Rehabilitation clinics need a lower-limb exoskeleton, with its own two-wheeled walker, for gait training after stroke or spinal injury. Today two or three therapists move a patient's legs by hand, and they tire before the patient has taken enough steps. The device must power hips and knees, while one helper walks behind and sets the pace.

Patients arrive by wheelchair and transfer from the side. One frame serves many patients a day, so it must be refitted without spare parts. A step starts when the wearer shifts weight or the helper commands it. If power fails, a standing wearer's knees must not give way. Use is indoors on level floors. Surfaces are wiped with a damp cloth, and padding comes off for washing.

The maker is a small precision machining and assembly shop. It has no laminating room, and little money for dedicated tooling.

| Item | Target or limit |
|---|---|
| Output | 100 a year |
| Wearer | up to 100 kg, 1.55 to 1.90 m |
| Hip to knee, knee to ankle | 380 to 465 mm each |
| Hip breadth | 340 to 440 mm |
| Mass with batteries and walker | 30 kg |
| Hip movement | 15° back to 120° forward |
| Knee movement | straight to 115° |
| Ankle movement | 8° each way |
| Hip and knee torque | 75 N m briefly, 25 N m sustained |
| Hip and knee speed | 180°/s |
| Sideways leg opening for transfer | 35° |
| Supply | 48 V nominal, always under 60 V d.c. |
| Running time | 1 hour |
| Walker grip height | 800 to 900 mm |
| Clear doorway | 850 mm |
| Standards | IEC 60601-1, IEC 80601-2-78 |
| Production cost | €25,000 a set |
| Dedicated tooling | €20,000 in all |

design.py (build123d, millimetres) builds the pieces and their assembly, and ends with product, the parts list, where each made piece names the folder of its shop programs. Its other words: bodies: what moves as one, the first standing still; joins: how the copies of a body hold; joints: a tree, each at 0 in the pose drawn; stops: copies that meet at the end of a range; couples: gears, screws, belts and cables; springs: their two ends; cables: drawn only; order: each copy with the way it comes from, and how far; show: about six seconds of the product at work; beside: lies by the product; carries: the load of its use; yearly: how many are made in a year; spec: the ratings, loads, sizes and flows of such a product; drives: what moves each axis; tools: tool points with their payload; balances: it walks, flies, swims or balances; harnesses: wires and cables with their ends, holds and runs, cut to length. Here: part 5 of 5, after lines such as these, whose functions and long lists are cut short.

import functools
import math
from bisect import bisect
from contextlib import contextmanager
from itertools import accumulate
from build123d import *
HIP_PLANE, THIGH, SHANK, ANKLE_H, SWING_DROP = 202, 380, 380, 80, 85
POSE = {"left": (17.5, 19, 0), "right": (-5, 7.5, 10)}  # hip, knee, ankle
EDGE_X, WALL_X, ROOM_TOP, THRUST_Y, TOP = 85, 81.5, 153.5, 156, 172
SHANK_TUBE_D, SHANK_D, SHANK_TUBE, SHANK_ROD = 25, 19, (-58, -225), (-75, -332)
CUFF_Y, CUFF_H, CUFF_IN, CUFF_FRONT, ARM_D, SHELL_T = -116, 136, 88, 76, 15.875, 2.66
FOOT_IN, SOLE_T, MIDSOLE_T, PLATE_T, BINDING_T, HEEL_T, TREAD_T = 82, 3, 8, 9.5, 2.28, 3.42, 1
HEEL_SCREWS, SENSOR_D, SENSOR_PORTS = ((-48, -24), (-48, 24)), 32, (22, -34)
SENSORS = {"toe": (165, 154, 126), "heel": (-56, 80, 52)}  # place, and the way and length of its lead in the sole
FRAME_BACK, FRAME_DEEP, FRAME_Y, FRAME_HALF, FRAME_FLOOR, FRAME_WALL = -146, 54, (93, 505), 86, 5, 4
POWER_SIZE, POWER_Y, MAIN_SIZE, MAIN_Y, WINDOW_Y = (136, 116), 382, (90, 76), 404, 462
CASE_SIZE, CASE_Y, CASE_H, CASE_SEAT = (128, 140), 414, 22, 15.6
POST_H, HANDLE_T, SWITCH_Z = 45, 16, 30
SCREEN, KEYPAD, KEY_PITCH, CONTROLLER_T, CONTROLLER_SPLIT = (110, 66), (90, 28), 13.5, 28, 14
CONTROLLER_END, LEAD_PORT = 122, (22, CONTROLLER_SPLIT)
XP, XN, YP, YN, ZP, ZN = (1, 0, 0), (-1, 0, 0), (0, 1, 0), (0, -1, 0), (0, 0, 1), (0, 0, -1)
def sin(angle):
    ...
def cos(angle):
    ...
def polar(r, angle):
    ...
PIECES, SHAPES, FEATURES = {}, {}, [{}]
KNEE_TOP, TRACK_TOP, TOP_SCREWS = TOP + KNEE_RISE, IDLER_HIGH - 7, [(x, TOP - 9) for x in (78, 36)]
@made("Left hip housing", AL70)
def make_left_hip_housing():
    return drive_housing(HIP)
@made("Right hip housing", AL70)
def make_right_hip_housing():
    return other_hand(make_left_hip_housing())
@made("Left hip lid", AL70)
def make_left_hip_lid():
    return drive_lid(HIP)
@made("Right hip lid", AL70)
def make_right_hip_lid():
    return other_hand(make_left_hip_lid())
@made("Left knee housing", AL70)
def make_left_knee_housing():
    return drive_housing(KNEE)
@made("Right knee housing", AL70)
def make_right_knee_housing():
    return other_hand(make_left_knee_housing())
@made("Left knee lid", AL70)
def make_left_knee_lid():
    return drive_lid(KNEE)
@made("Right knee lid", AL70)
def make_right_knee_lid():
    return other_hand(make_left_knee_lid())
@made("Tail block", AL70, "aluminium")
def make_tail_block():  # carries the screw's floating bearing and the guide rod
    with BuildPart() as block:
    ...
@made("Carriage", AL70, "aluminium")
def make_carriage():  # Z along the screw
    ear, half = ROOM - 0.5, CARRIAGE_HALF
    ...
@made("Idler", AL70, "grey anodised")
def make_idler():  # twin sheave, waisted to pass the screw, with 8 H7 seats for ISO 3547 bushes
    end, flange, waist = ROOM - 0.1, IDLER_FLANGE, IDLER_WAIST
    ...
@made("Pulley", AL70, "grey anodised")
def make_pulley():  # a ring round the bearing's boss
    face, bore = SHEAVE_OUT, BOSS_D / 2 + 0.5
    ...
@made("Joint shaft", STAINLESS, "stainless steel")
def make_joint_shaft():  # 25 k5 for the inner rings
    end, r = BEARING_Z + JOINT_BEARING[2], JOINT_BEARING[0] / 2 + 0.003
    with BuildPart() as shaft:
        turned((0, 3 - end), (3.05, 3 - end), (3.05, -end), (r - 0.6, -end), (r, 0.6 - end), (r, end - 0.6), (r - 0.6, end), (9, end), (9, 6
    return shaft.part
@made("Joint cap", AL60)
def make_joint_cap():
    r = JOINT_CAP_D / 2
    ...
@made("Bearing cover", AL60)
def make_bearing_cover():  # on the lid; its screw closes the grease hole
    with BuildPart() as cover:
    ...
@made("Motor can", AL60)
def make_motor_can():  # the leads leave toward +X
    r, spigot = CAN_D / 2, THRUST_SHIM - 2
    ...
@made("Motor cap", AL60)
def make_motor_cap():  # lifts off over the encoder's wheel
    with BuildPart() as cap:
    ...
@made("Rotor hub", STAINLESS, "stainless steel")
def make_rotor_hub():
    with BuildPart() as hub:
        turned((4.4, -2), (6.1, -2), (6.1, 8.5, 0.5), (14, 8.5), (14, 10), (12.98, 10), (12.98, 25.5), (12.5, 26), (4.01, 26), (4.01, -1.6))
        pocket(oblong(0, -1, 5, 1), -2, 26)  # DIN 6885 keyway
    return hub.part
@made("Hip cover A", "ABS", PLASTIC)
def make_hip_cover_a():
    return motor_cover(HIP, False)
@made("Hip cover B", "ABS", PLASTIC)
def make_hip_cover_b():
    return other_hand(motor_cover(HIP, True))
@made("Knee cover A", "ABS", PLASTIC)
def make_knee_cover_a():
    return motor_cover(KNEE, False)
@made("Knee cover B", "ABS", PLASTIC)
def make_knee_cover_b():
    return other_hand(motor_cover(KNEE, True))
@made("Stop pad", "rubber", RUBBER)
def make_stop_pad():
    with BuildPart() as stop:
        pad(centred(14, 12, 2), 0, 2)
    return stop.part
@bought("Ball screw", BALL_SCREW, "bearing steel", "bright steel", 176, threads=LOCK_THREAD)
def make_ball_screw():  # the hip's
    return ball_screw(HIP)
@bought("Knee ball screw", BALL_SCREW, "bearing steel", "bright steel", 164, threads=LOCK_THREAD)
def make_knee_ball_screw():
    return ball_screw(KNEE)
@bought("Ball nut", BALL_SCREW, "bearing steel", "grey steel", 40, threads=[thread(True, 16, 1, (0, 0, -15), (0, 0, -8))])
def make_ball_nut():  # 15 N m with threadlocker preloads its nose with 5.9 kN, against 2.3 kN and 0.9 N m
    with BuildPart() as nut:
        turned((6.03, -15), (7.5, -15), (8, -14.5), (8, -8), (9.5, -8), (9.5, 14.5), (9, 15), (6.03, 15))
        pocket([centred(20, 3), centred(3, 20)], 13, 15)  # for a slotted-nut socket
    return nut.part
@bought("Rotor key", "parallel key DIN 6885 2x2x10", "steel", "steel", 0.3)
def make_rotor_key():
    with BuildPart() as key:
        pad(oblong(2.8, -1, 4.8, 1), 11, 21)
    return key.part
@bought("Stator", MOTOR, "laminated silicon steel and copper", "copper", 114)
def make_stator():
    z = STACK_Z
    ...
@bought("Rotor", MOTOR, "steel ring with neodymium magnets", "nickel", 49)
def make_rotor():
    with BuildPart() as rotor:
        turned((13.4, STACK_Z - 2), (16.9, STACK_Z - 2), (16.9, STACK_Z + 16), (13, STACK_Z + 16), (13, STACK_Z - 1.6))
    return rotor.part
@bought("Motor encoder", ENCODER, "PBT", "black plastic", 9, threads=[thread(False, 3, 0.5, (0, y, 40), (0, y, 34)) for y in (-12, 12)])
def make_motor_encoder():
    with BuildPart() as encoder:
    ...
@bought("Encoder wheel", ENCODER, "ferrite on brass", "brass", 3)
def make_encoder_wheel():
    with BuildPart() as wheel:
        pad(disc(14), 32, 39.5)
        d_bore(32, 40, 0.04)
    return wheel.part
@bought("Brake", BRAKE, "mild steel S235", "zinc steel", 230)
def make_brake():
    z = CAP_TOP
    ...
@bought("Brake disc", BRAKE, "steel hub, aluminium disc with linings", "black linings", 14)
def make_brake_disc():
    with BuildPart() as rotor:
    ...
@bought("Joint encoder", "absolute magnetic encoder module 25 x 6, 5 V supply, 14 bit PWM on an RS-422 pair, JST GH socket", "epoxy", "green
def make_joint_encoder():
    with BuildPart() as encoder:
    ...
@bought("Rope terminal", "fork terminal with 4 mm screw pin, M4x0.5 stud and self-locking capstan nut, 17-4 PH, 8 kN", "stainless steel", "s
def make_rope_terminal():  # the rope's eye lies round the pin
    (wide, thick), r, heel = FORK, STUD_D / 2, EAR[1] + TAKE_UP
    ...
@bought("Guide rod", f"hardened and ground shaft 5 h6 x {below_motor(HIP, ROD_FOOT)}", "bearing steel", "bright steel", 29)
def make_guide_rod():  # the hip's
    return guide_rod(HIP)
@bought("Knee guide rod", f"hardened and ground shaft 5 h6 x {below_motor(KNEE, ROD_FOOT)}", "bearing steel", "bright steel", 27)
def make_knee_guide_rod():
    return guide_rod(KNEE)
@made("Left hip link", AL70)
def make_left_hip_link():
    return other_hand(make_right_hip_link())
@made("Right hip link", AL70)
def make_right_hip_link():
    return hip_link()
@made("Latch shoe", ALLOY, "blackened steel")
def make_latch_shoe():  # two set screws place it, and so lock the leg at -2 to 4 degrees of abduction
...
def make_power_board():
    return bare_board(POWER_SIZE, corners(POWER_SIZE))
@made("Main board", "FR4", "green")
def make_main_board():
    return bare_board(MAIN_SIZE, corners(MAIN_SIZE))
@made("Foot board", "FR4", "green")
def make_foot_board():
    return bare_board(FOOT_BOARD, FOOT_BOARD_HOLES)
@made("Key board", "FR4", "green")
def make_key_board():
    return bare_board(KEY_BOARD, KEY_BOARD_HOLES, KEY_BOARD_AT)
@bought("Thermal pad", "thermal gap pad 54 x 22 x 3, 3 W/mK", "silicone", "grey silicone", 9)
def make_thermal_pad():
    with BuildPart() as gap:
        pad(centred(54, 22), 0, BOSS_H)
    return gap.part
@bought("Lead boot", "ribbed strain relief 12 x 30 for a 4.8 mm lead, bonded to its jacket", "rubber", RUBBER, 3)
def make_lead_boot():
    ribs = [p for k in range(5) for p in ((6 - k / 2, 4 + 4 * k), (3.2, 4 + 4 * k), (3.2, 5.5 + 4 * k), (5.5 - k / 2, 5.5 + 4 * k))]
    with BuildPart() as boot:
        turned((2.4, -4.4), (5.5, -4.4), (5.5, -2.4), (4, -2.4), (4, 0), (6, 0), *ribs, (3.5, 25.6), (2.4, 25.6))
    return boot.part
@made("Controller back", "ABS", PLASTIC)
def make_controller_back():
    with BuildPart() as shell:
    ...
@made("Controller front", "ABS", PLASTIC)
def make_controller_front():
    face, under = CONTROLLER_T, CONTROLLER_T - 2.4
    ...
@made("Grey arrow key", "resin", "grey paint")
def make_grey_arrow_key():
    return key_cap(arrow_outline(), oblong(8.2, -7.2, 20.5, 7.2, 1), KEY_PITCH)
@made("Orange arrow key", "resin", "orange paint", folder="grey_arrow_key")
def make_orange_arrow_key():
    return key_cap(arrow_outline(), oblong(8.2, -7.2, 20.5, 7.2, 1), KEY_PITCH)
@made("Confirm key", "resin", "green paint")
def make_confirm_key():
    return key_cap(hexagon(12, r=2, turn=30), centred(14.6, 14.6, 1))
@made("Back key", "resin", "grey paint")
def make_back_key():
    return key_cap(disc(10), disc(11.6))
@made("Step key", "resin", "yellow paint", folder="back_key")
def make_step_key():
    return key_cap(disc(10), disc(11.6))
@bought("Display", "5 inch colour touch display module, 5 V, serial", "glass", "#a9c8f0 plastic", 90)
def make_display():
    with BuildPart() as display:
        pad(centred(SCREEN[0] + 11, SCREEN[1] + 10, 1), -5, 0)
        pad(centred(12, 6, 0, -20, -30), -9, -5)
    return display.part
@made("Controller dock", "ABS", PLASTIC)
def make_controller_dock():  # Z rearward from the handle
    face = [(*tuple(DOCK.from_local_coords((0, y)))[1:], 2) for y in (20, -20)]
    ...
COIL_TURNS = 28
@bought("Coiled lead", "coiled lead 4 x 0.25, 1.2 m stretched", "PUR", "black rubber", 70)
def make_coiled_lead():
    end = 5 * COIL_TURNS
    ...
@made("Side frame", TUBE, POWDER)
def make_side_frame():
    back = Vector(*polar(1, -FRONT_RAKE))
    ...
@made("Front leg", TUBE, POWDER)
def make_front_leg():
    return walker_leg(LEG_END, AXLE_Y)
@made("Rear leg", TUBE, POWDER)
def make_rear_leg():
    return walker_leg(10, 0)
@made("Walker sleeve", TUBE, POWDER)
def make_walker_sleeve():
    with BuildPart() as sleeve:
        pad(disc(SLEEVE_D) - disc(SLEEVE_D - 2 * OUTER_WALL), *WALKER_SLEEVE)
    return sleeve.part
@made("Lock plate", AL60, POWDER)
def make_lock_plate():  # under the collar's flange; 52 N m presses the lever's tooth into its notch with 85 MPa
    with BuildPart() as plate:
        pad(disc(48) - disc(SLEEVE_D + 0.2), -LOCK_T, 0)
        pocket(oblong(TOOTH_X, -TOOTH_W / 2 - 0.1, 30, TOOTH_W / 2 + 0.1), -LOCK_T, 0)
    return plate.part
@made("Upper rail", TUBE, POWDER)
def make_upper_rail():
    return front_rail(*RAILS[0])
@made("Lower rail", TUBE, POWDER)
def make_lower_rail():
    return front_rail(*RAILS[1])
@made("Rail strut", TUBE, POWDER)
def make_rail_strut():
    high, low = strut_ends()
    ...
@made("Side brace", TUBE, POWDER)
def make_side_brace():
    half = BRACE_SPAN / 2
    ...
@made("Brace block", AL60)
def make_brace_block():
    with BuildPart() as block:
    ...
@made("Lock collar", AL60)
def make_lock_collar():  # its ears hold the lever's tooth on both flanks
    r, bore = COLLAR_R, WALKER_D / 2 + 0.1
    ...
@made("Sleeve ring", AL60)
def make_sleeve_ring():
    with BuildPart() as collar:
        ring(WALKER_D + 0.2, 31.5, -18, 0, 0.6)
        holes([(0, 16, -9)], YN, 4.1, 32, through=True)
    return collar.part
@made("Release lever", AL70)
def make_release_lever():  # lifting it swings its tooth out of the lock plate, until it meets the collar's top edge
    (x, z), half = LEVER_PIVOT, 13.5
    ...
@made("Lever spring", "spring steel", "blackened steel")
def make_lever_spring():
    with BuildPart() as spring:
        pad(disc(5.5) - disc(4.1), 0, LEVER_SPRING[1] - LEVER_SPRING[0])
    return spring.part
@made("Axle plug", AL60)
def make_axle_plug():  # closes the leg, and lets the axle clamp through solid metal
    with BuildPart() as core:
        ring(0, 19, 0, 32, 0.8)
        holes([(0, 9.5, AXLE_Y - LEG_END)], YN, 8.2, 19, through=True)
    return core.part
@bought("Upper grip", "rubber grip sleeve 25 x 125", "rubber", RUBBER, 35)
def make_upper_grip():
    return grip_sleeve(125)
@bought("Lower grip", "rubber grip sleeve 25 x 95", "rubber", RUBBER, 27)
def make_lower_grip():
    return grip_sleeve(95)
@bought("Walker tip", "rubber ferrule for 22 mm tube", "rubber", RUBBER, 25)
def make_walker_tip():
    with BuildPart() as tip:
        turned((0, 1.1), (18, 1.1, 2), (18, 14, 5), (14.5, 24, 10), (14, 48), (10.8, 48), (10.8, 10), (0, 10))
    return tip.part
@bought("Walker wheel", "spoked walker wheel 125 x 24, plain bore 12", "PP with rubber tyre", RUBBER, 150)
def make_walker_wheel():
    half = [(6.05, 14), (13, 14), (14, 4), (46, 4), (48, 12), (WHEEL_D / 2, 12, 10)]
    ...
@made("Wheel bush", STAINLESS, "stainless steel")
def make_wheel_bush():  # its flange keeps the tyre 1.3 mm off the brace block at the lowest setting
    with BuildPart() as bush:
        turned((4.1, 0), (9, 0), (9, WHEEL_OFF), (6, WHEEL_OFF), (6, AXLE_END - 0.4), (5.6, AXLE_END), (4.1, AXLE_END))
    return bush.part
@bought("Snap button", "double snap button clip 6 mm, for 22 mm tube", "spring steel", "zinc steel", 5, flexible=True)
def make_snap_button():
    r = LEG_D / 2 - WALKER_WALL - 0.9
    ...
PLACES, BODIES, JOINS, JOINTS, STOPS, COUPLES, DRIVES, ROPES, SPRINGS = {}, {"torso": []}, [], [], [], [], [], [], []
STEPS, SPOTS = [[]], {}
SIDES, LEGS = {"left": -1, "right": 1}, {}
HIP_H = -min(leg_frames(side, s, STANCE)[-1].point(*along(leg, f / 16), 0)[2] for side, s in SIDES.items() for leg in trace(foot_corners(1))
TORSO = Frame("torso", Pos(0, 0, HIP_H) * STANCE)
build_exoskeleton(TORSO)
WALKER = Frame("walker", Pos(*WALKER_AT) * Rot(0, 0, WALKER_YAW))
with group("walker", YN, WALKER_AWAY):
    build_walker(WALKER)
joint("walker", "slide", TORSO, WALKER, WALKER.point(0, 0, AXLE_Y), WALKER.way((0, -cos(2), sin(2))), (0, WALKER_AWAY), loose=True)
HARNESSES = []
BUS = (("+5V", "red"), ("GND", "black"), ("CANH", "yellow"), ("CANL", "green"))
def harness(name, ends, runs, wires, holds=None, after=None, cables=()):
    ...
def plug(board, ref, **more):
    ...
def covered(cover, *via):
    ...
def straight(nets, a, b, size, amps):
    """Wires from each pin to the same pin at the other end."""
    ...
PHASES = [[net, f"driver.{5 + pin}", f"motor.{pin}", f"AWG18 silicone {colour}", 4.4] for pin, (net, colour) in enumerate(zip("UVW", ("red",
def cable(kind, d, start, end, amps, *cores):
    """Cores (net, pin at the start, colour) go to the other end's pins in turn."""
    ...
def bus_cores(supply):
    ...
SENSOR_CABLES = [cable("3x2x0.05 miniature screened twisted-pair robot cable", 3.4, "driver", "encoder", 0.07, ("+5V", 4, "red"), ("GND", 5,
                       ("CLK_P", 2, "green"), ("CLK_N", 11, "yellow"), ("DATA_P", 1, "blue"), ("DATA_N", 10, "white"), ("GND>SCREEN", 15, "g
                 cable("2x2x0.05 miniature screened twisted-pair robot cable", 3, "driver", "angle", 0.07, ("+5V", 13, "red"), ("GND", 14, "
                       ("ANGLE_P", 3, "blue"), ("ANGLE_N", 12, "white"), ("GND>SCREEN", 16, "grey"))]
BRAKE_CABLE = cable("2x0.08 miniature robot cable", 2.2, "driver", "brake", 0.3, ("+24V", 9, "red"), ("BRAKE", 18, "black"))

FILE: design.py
def wire_side(side, s):
    title, (inside, _), (hip, knee) = side.capitalize(), SPOTS["torso frames"], SPOTS[f"{side} frames"]
    slide, link, upper, thigh, shank, shin, box, sole = LEGS[side]
    bay = lambda x, y, z: inside.point(-s * x, y, z)
    clips = lambda *names: {name: SPOTS[f"{side} {name}"] for name in names}
    ties = {"shank": {"tie": SPOTS[f"{side} shank tube"], "at": shank.point(0, -155, SHANK_TUBE_D / 2 + 2.1), "along": shank.way(YP)},
            "clamp": {"tie": SPOTS[f"{side} shank clamp"], "at": shank.point(0, -219, 18.6), "along": shank.way((*polar(1, 50), 0))},
            "ankle": {"tie": SPOTS[f"{side} shank rod"], "at": shin.point(0, -274, SHANK_D / 2 + 2.1), "along": shin.way((*polar(1, 25), 0))}}
    spiral = [shank.point(18 * cos(a), -228 - (a - 135) / 15.5, 18 * sin(a)) for a in range(135, 766, 45)]  # gives the shank its 100 mm
    driver = lambda name, ref: plug(SPOTS[f"{side} {name} driver"], ref, fitted_in_place=ref == "J2")
    outlet = "J7" if s < 0 else "J8"
    foot_cable = cable("4x0.08 miniature twisted robot cable", 2.8, "bus", "foot", 0.1, *bus_cores(f"+5V_{outlet}>+5V"))
    harness(f"{title} leg loom",
            {"driver": driver("knee", "J2"), "bus": plug("Power board-1", outlet, fitted_in_place=True, keyed="by length"), "foot": plug(SPOTS[f"{side} foot board"], "J1"), **SPOTS[f"{side} knee"]},
            [["driver", 69 if s < 0 else 46, "leg port"], covered("sleeve", "bus", 325, bay(66, 330, 44), bay(60, 160, 32), "leg port"),
             covered("braid", "leg port", 225, slide.point(-135, 132, -80), slide.point(-152, 118, -30), slide.point(-135, 96, 20), "hip rear", 48, "hip front"),
             covered("braid", "hip front", 240, slide.point(42, 32, -30), link.point(42, -52, -30), "knuckle"),
             covered("braid", "knuckle", 358, upper.point(29, -73, 33), thigh.point(16, 150, 44), thigh.point(-8, 70, 62), thigh.point(-24, 44, 48), thigh.point(-6, 66, 30), "knee low", 22, "split"),
             covered("braid", "split", 90, knee.point(74, 100, -28), "knee middle", 66, "knee high", 45, "fork"),
             ["fork", 52, "motor"], ["fork", 68, "encoder"], ["fork", 75, "brake"],
             covered("sleeve", "split", 70, knee.point(60, 58, -34), "angle"),
             covered("sleeve", "split", 66, knee.point(66, 60, -31), knee.point(62, 42, -35), "knee front", 216, thigh.point(4, 0, 42), shank.point(-14, -70, 36), shank.point(0, CUFF_Y, 21), "shank",
                     67, shank.point(8, -200, 17), "clamp", 246, *spiral, "ankle"),
             covered("sleeve", "ankle", 250, box.point(-52, 84, 12), box.point(-82, 42, 10), box.point(-86, -18, 10), box.point(-55, -31, 10), "foot")],
            PHASES,
            {**clips("leg port", "hip rear", "hip front", "knuckle", "knee low", "knee middle", "knee high", "knee front"), **ties,
             "split": {"at": knee.point(46, 72, -27.5), "along": knee.way(XP)}, "fork": {"at": knee.point(10, KNEE_TOP - 8, -22), "along": knee.way(YP)}},
            cables=[*SENSOR_CABLES, BRAKE_CABLE, foot_cable])
    harness(f"{title} hip loom", {"driver": driver("hip", "J2"), **SPOTS[f"{side} hip"]},
            [["driver", 85 if s < 0 else 75, "hip port"], covered("braid", "hip port", 205, slide.point(-165, 135, -70), "slide", 75, "fork"), ["fork", 38, "motor"], ["fork", 50, "encoder"],
             covered("sleeve", "fork", 138, hip.point(100, 155, -34), "hip high", 116, hip.point(48, 76, -38), hip.point(56, 44, -25), "angle")],
            PHASES, {**clips("hip port", "slide", "hip high"), "fork": {"at": hip.point(120, TOP + 1, 8), "along": hip.way(YP)}}, cables=SENSOR_CABLES)
    for name, ref in zip(("hip", "knee"), ("J3", "J4") if s < 0 else ("J5", "J6")):
        way = [62] if name == "hip" else [168, bay(10, 310, 40), bay(14, 240, 32), bay(34, 210, 40)]
        supply = straight(((f"+48V_{ref}>+48V", "red"), ("GND", "black")), "power", "driver", "AWG18 silicone", 4.4)
        control = straight((*BUS, ("ON", "orange"), ("LIVE", "violet")), "power", "driver", "AWG24 silicone", 0.4)[2:]
        harness(f"{title} {name} supply", {"power": plug("Power board-1", ref, keyed="by length"), "driver": driver(name, "J1")}, [covered("twisted", "power", *way, "driver")], supply + control)
    wall = {"by": "glue", "on": "Back frame-1", "at": bay(77, 275, 44), "along": inside.way(YP)}
    poles = ("MID", "PACK") if s < 0 else ("GND", "MID")
    harness(f"{title} battery lead", {"power": plug("Power board-1", "J1" if s < 0 else "J2", keyed="by side"), "pack": {**SPOTS[f"{side} pack"], "fitted_in_place": True}},
            [["power", 148, bay(26, 330, 47), "wall", 96, bay(60, 222, 47), "battery port", 66, "pack"]], straight(zip(poles, ("black", "red")), "power", "pack", "AWG12 silicone", 18),
            {**clips("battery port"), "wall": wall})
    for (name, (x, way, length)), sensor, notch, ref in zip(SENSORS.items(), SPOTS[f"{side} sensors"], SENSOR_PORTS, ("J2", "J3")):
        u, v = polar(1, way)
        lead = {"on": sensor, "by": "lead", "at": sole.point(x + length * u, length * v, SOLE_T + 3.5), "out": sole.way((u, v, 0)), "row": sole.way((v, -u, 0)), "pitch": 1}
        harness(f"{title} {name} lead", {"sensor": lead, "board": plug(SPOTS[f"{side} foot board"], ref, keyed="by length")},
                [covered("sleeve", "sensor", 90 if name == "toe" else 82, box.point(notch, -66, 9), box.point(notch, -52, 10), "board")],
                straight((("+3V3", "red"), (name.upper(), "white"), ("GND", "black")), "board", "sensor", "AWG28 PTFE", 0.01))
    tags = {"on": SPOTS[f"{side} switch"], "by": "solder", "at": bay(SWITCH_Z, FRAME_Y[1] - 26, FRAME_MID), "out": inside.way(YN), "row": inside.way(XP), "pitch": 6 if s < 0 else 3.4}
    name, ref, nets = ("Power switch", "J9", (("LOGIC", 1), ("ON", 2))) if s < 0 else ("Stop button", "J10", (("+24V", 1), ("ARMED", 2), ("ON", 4), ("LIVE", 5)))
    harness(f"{name} lead", {"power": plug("Power board-1", ref), "switch": tags}, [covered("twisted", "power", 60, "switch")],
            [[net, f"power.{pin}", f"switch.{k}", "AWG24 silicone red", 0.8] for k, (net, pin) in enumerate(nets, 1)])


def wire_controls():
    (inside, rear), dock, coil = SPOTS["torso frames"], SPOTS["dock"], SPOTS["coil"]
    harness("Main board link", {"power": plug("Power board-1", "J11"), "main": plug("Main board-1", "J1")},
            [["power", 92, inside.point(0, WINDOW_Y - 6, 28), inside.point(0, WINDOW_Y + 2, 2), "main"]],
            straight((("+5V_J11>+5V", "red"), *BUS[1:], ("ENABLE", "white"), ("V_PACK", "orange"), ("STOP", "blue"), ("CHARGE", "violet"), ("V_MID", "brown")), "power", "main", "AWG24 silicone", 0.8))
    height = POST_H + HANDLE_T
    to_case = [200, rear.point(62, 345, height + 10), rear.point(98, 385, height - 10), rear.point(96, CASE_Y + 6, 14), rear.point(72, CASE_Y + 10, 8)]
    to_keys = [550, rear.point(80, 105, height), rear.point(112, 150, height), rear.point(150, 330, height), dock.point(182, -40, LEAD_PORT[1]), "boot",
               125, dock.point(104, 15, 14), dock.point(72, -20, 14), dock.point(56, -20, 13)]
    for name, board, z, way, via, holds, after, supply in (("Back", plug("Main board-1", "J2"), 5 * COIL_TURNS + 26, ZP, to_case, None, None, "+5V>+5V_LEAD"),
                                                           ("Controller", plug("Key board-1", "J1"), -12, ZN, to_keys, {"boot": SPOTS["boot"]}, "Key board-1", "+5V")):
        end = {"on": "Coiled lead-1", "by": "mould", "at": coil.point(0, 0, z), "out": coil.way(way), "after": "@controller"}
        harness(f"{name} end of the lead", {"coil": end, "board": board}, [["coil", *via, "board"]], [], holds, after,
                [cable("4x0.25 PUR cable", 4.8, "coil", "board", 0.3, *bus_cores(supply))])
    tail = {"on": "Display-1", "by": "lead", "at": dock.point(-20, -27, CONTROLLER_T - 9.4), "out": dock.way(YP), "row": dock.way(XP), "pitch": 2}
    harness("Display lead", {"board": plug("Key board-1", "J2", keyed="by length"), "display": tail}, [["board", 110, dock.point(15, -14, 11), "display"]],
            straight((*BUS[:2], ("TX", "white"), ("RX", "blue")), "board", "display", "AWG28 silicone", 0.3), after="Key board-1")


for wired in SIDES.items():
    wire_side(*wired)
wire_controls()


# Thigh, shank and foot of a 100 kg wearer, as a swinging leg carries them: left and right copy, link, centre of mass, kg
FEET = [SPOTS[f"{side} plate"] for side in SIDES]
WEARER = ((("Thigh support-1", "Thigh support-2"), 2, (0, SWING_DROP - 165, -110), 10), (("Shin shell-1", "Shin shell-2"), 4, (0, -165, -CUFF_IN), 4.6), (FEET, 6, (50, -40, -FOOT_IN), 1.4))

def copies(name):
    return [place * SHAPES[name]() for place in PLACES[name]]


def gait(left, right, seconds):
    angles = {"left": left, "right": right}
    return {"move": {f"{side} {name}": a - now for side in SIDES for name, a, now in zip(("hip", "knee", "ankle"), angles[side], POSE[side])}, "seconds": seconds}


def parents_first(joints):
    ordered, known = [], {"torso"}
    while len(ordered) < len(joints):
        ordered += [j for j in joints if j["on"] in known and j["moves"] not in known]
        known |= {j["moves"] for j in ordered}
    return ordered


if __name__ == "__main__":
    assembly = Compound(children=[
        *copies("Pelvic beam"),  # Pelvic beam
        *copies("Back frame"),  # Back frame
        *copies("Cap screw M8x20"),  # Cap screw M8x20
        *copies("Battery rail"),  # Battery rail
        *copies("Button screw M4x10"),  # Button screw M4x10
        *copies("Battery dock"),  # Battery dock
        *copies("Battery plug"),  # Battery plug
        *copies("Button screw M3x8"),  # Button screw M3x8
        *copies("Grommet"),  # Grommet
        *copies("Power switch"),  # Power switch
        *copies("Panel nut M16x1"),  # Panel nut M16x1
        *copies("Stop button"),  # Stop button
        *copies("Thermal pad"),  # Thermal pad
        *copies("Spacer M3x3"),  # Spacer M3x3
        *copies("Driver board"),  # Driver board
        *copies("Cap screw M3x8"),  # Cap screw M3x8
        *copies("Power board"),  # Power board
        *copies("Spacer M3x6"),  # Spacer M3x6
        *copies("Main board"),  # Main board
        *copies("Cap screw M3x12"),  # Cap screw M3x12
        *copies("Heat sink"),  # Heat sink
        *copies("Button screw M4x16"),  # Button screw M4x16
        *copies("Left hip housing"),  # Left hip housing
        *copies("Joint bearing outer"),  # Joint bearing outer
        *copies("Tail block"),  # Tail block
        *copies("Tail bearing inner"),  # Tail bearing inner
        *copies("Tail bearing outer"),  # Tail bearing outer
        *copies("Countersunk screw M4x12"),  # Countersunk screw M4x12
        *copies("Left hip link"),  # Left hip link
        *copies("Joint shaft"),  # Joint shaft
        *copies("Magnet 6x3"),  # Magnet 6x3
        *copies("Dowel 5x28"),  # Dowel 5x28
        *copies("Dowel 6x32"),  # Dowel 6x32
        *copies("Pulley"),  # Pulley
        *copies("Cap screw M5x16"),  # Cap screw M5x16
        *copies("Joint bearing inner"),  # Joint bearing inner
        *copies("Thrust washer"),  # Thrust washer
        *copies("Stop pad"),  # Stop pad
        *copies("Carriage"),  # Carriage
        *copies("Bush 5x5"),  # Bush 5x5
        *copies("Rope terminal"),  # Rope terminal
        *copies("Ball nut"),  # Ball nut
        *copies("Nut lock screw"),  # Nut lock screw
        *copies("Idler"),  # Idler
        *copies("Bush 6x8"),  # Bush 6x8
        *copies("Dowel 6x40"),  # Dowel 6x40
        *copies("Guide rod"),  # Guide rod
        *copies("Ball screw"),  # Ball screw
        *copies("Thrust bearing inner"),  # Thrust bearing inner
        *copies("Thrust bearing outer"),  # Thrust bearing outer
        *copies("Rotor key"),  # Rotor key
        *copies("Thrust bearing shim"),  # Thrust bearing shim
        *copies("Motor can"),  # Motor can
        *copies("Cap screw M3x10"),  # Cap screw M3x10
        *copies("Rotor hub"),  # Rotor hub
        *copies("Rotor"),  # Rotor
        *copies("Lock nut M8x1"),  # Lock nut M8x1
        *copies("Stator"),  # Stator
        *copies("Motor cap"),  # Motor cap
        *copies("Motor encoder"),  # Motor encoder
        *copies("Encoder wheel"),  # Encoder wheel
        *copies("Countersunk screw M3x8"),  # Countersunk screw M3x8
        *copies("Button screw M3x6"),  # Button screw M3x6
        *copies("Left hip lid"),  # Left hip lid
        *copies("Bearing cover"),  # Bearing cover
        *copies("Countersunk screw M4x8"),  # Countersunk screw M4x8
        *copies("Blanking plug"),  # Blanking plug
        *copies("Hip cover A"),  # Hip cover A
        *copies("Hip cover B"),  # Hip cover B
        *copies("Tapping screw 2.9x13"),  # Tapping screw 2.9x13
        *copies("Cable clip 10"),  # Cable clip 10
        *copies("Cable clip 4"),  # Cable clip 4
        *copies("Dowel 6x20"),  # Dowel 6x20
        *copies("Width slide"),  # Width slide
        *copies("Cable clip 8"),  # Cable clip 8
        *copies("Hip grip core"),  # Hip grip core
        *copies("Cap screw M8x30"),  # Cap screw M8x30
        *copies("Hip grip"),  # Hip grip
        *copies("Bush 10x12"),  # Bush 10x12
        *copies("Latch shoe"),  # Latch shoe
        *copies("Set screw M8x8"),  # Set screw M8x8
        *copies("Knuckle"),  # Knuckle
        *copies("Thigh tube"),  # Thigh tube
        *copies("Spring pin 4x32"),  # Spring pin 4x32
        *copies("Support block"),  # Support block
        *copies("Button screw M5x40"),  # Button screw M5x40
        *copies("Thigh support"),  # Thigh support
        *copies("Button screw M5x16"),  # Button screw M5x16
        *copies("Thigh hook tape"),  # Thigh hook tape
        *copies("Thigh pad"),  # Thigh pad
        *copies("Left knee housing"),  # Left knee housing
        *copies("Knee link"),  # Knee link
        *copies("Knee guide rod"),  # Knee guide rod
        *copies("Knee ball screw"),  # Knee ball screw
        *copies("Brake"),  # Brake
        *copies("Brake disc"),  # Brake disc
        *copies("Cap screw M3x30"),  # Cap screw M3x30
        *copies("Thigh sleeve"),  # Thigh sleeve
        *copies("Left knee lid"),  # Left knee lid
        *copies("Joint cap"),  # Joint cap
        *copies("Joint encoder"),  # Joint encoder
        *copies("Knee cover A"),  # Knee cover A
        *copies("Knee cover B"),  # Knee cover B
        *copies("Spacer M3x10"),  # Spacer M3x10
        *copies("Button screw M3x16"),  # Button screw M3x16
        *copies("Thigh clamp"),  # Thigh clamp
        *copies("Button screw M5x25"),  # Button screw M5x25
        *copies("Shank tube"),  # Shank tube
        *copies("Spring pin 4x30"),  # Spring pin 4x30
        *copies("Cuff clamp"),  # Cuff clamp
        *copies("Cap screw M6x16"),  # Cap screw M6x16
        *copies("Shank clamp"),  # Shank clamp
        *copies("Left ankle box"),  # Left ankle box
        *copies("Stirrup"),  # Stirrup
        *copies("Foot plate"),  # Foot plate
        *copies("Binding plate"),  # Binding plate
        *copies("Button screw M5x18"),  # Button screw M5x18
        *copies("Heel stop"),  # Heel stop
        *copies("Tread"),  # Tread
        *copies("Midsole"),  # Midsole
        *copies("Toe sensor"),  # Toe sensor
        *copies("Heel sensor"),  # Heel sensor
        *copies("Sole"),  # Sole
        *copies("Binding wing"),  # Binding wing
        *copies("Rivet 4x6.3"),  # Rivet 4x6.3
        *copies("Instep strap"),  # Instep strap
        *copies("Ratchet buckle"),  # Ratchet buckle
        *copies("Ladder strap"),  # Ladder strap
        *copies("Countersunk screw M6x12"),  # Countersunk screw M6x12
        *copies("Foot board"),  # Foot board
        *copies("Dowel 12x36"),  # Dowel 12x36
        *copies("Ankle rocker"),  # Ankle rocker
        *copies("Bush 12x12"),  # Bush 12x12
        *copies("Shank rod"),  # Shank rod
        *copies("Spring pin 4x26"),  # Spring pin 4x26
        *copies("Dowel 10x12"),  # Dowel 10x12
        *copies("Ankle spring"),  # Ankle spring
        *copies("Spring seat"),  # Spring seat
        *copies("Ring knob"),  # Ring knob
        *copies("Set screw M8x16"),  # Set screw M8x16
        *copies("Shank key"),  # Shank key
        *copies("Cuff arm"),  # Cuff arm
        *copies("Spring pin 4x28"),  # Spring pin 4x28
        *copies("Cuff mount"),  # Cuff mount
        *copies("Shin shell"),  # Shin shell
        *copies("Shin pad"),  # Shin pad
        *copies("Shin strap"),  # Shin strap
        *copies("Shin hook tape"),  # Shin hook tape
        *copies("Arm plug"),  # Arm plug
        *copies("Thigh key"),  # Thigh key
        *copies("Thigh strap"),  # Thigh strap
        *copies("Strap bar"),  # Strap bar
        *copies("Dowel 10x50"),  # Dowel 10x50
        *copies("Dowel 6x16"),  # Dowel 6x16
        *copies("Swing latch"),  # Swing latch
        *copies("Latch pin"),  # Latch pin
        *copies("Washer M8"),  # Washer M8
        *copies("Cap screw M8x35"),  # Cap screw M8x35
        *copies("Right hip housing"),  # Right hip housing
        *copies("Right hip link"),  # Right hip link
        *copies("Right hip lid"),  # Right hip lid
        *copies("Right knee housing"),  # Right knee housing
        *copies("Right knee lid"),  # Right knee lid
        *copies("Right ankle box"),  # Right ankle box
        *copies("Right foot plate"),  # Right foot plate
        *copies("Right rear ankle spring"),  # Right rear ankle spring
        *copies("Right front ankle spring"),  # Right front ankle spring
        *copies("Battery shell A"),  # Battery shell A
        *copies("Cell pack"),  # Cell pack
        *copies("Pack cushion"),  # Pack cushion
        *copies("Battery shell B"),  # Battery shell B
        *copies("Battery latch"),  # Battery latch
        *copies("Thumb screw"),  # Thumb screw
        *copies("Hip plate"),  # Hip plate
        *copies("Countersunk screw M3x16"),  # Countersunk screw M3x16
        *copies("Hip pad"),  # Hip pad
        *copies("Hip cushion"),  # Hip cushion
        *copies("Left ankle lid"),  # Left ankle lid
        *copies("Countersunk screw M3x10"),  # Countersunk screw M3x10
        *copies("Right ankle lid"),  # Right ankle lid
        *copies("Computer case"),  # Computer case
        *copies("Cap screw M3x20"),  # Cap screw M3x20
        *copies("Handle post"),  # Handle post
        *copies("Handle"),  # Handle
        *copies("Cap screw M6x65"),  # Cap screw M6x65
        *copies("Coiled lead"),  # Coiled lead
        *copies("Cable clip 5"),  # Cable clip 5
        *copies("Controller dock"),  # Controller dock
        *copies("Cap screw M4x16"),  # Cap screw M4x16
        *copies("Magnet 15x2"),  # Magnet 15x2
        *copies("Controller front"),  # Controller front
        *copies("Display"),  # Display
        *copies("Confirm key"),  # Confirm key

        *copies("Orange arrow key"),  # Orange arrow key
        *copies("Grey arrow key"),  # Grey arrow key
        *copies("Back key"),  # Back key
        *copies("Step key"),  # Step key
        *copies("Controller back"),  # Controller back
        *copies("Lead boot"),  # Lead boot
        *copies("Key board"),  # Key board
        *copies("Tapping screw 2.9x6.5"),  # Tapping screw 2.9x6.5
        *copies("Front plate"),  # Front plate
        *copies("Standoff M4x10"),  # Standoff M4x10
        *copies("Standoff M4x8"),  # Standoff M4x8
        *copies("Back pad"),  # Back pad
        *copies("Back cushion"),  # Back cushion
        *copies("Lumbar cushion"),  # Lumbar cushion
        *copies("Seat flap"),  # Seat flap
        *copies("Abdominal flap"),  # Abdominal flap
        *copies("Flap binding"),  # Flap binding
        *copies("Shoulder strap"),  # Shoulder strap
        *copies("Strap piping"),  # Strap piping
        *copies("Shoulder facing"),  # Shoulder facing
        *copies("Ladder lock"),  # Ladder lock
        *copies("Shoulder webbing"),  # Shoulder webbing
        *copies("Abdominal panel"),  # Abdominal panel
        *copies("Belt hook tape"),  # Belt hook tape
        *copies("Belt tab"),  # Belt tab
        *copies("Waist belt"),  # Waist belt
        *copies("Pull ring"),  # Pull ring
        *copies("Buckle plug"),  # Buckle plug
        *copies("Chest buckle"),  # Chest buckle
        *copies("Chest strap end"),  # Chest strap end
        *copies("Chest strap"),  # Chest strap
        *copies("Strap tail"),  # Strap tail
        *copies("Rail strut"),  # Rail strut
        *copies("Upper rail"),  # Upper rail
        *copies("Lower rail"),  # Lower rail
        *copies("Walker sleeve"),  # Walker sleeve
        *copies("Lock plate"),  # Lock plate
        *copies("Side frame"),  # Side frame
        *copies("Upper grip"),  # Upper grip
        *copies("Lower grip"),  # Lower grip
        *copies("Lock collar"),  # Lock collar
        *copies("Lever spring"),  # Lever spring
        *copies("Release lever"),  # Release lever
        *copies("Spring pin 3x22"),  # Spring pin 3x22
        *copies("Sleeve ring"),  # Sleeve ring
        *copies("Brace block"),  # Brace block
        *copies("Side brace"),  # Side brace
        *copies("Button screw M4x35"),  # Button screw M4x35
        *copies("Nut M4"),  # Nut M4
        *copies("Rear leg"),  # Rear leg
        *copies("Snap button"),  # Snap button
        *copies("Walker tip"),  # Walker tip
        *copies("Front leg"),  # Front leg
        *copies("Axle plug"),  # Axle plug
        *copies("Wheel bush"),  # Wheel bush
        *copies("Walker wheel"),  # Walker wheel
        *copies("Button screw M8x70"),  # Button screw M8x70
        *copies("Lock nut M8"),  # Lock nut M8
    ])

product = {
    "name": "Gait-training exoskeleton with walker",
    "yearly": 100,
    "pieces": PIECES,
    "bodies": BODIES,
    "joins": JOINS,
    "joints": parents_first(JOINTS),
    "stops": STOPS,
    "couples": COUPLES,
    "springs": SPRINGS,
    "drives": DRIVES,
    "balances": True,
    "tools": [{"on": pair[k], "at": LEGS[side][link].point(*at), "payload_kg": kg} for k, side in enumerate(SIDES) for pair, link, at, kg in WEARER],
    "carries": [{"on": FEET, "newtons": 1000}],  # a wearer of 100 kg
    "beside": ["Side frame-1"],
    "cables": ROPES,
    "harnesses": HARNESSES,
    "order": STEPS[0],
    "show": [
        gait((6, 4, 1), (34, 72, 0), 1.4), gait((-6, 4, 9), (24, 6, -8), 1.3),
        gait((34, 72, 0), (6, 4, 1), 1.6), gait(POSE["left"], POSE["right"], 1.4),
    ],
    "spec": {"grams": 30000, "volts": 48, "run_hours": 1},
}
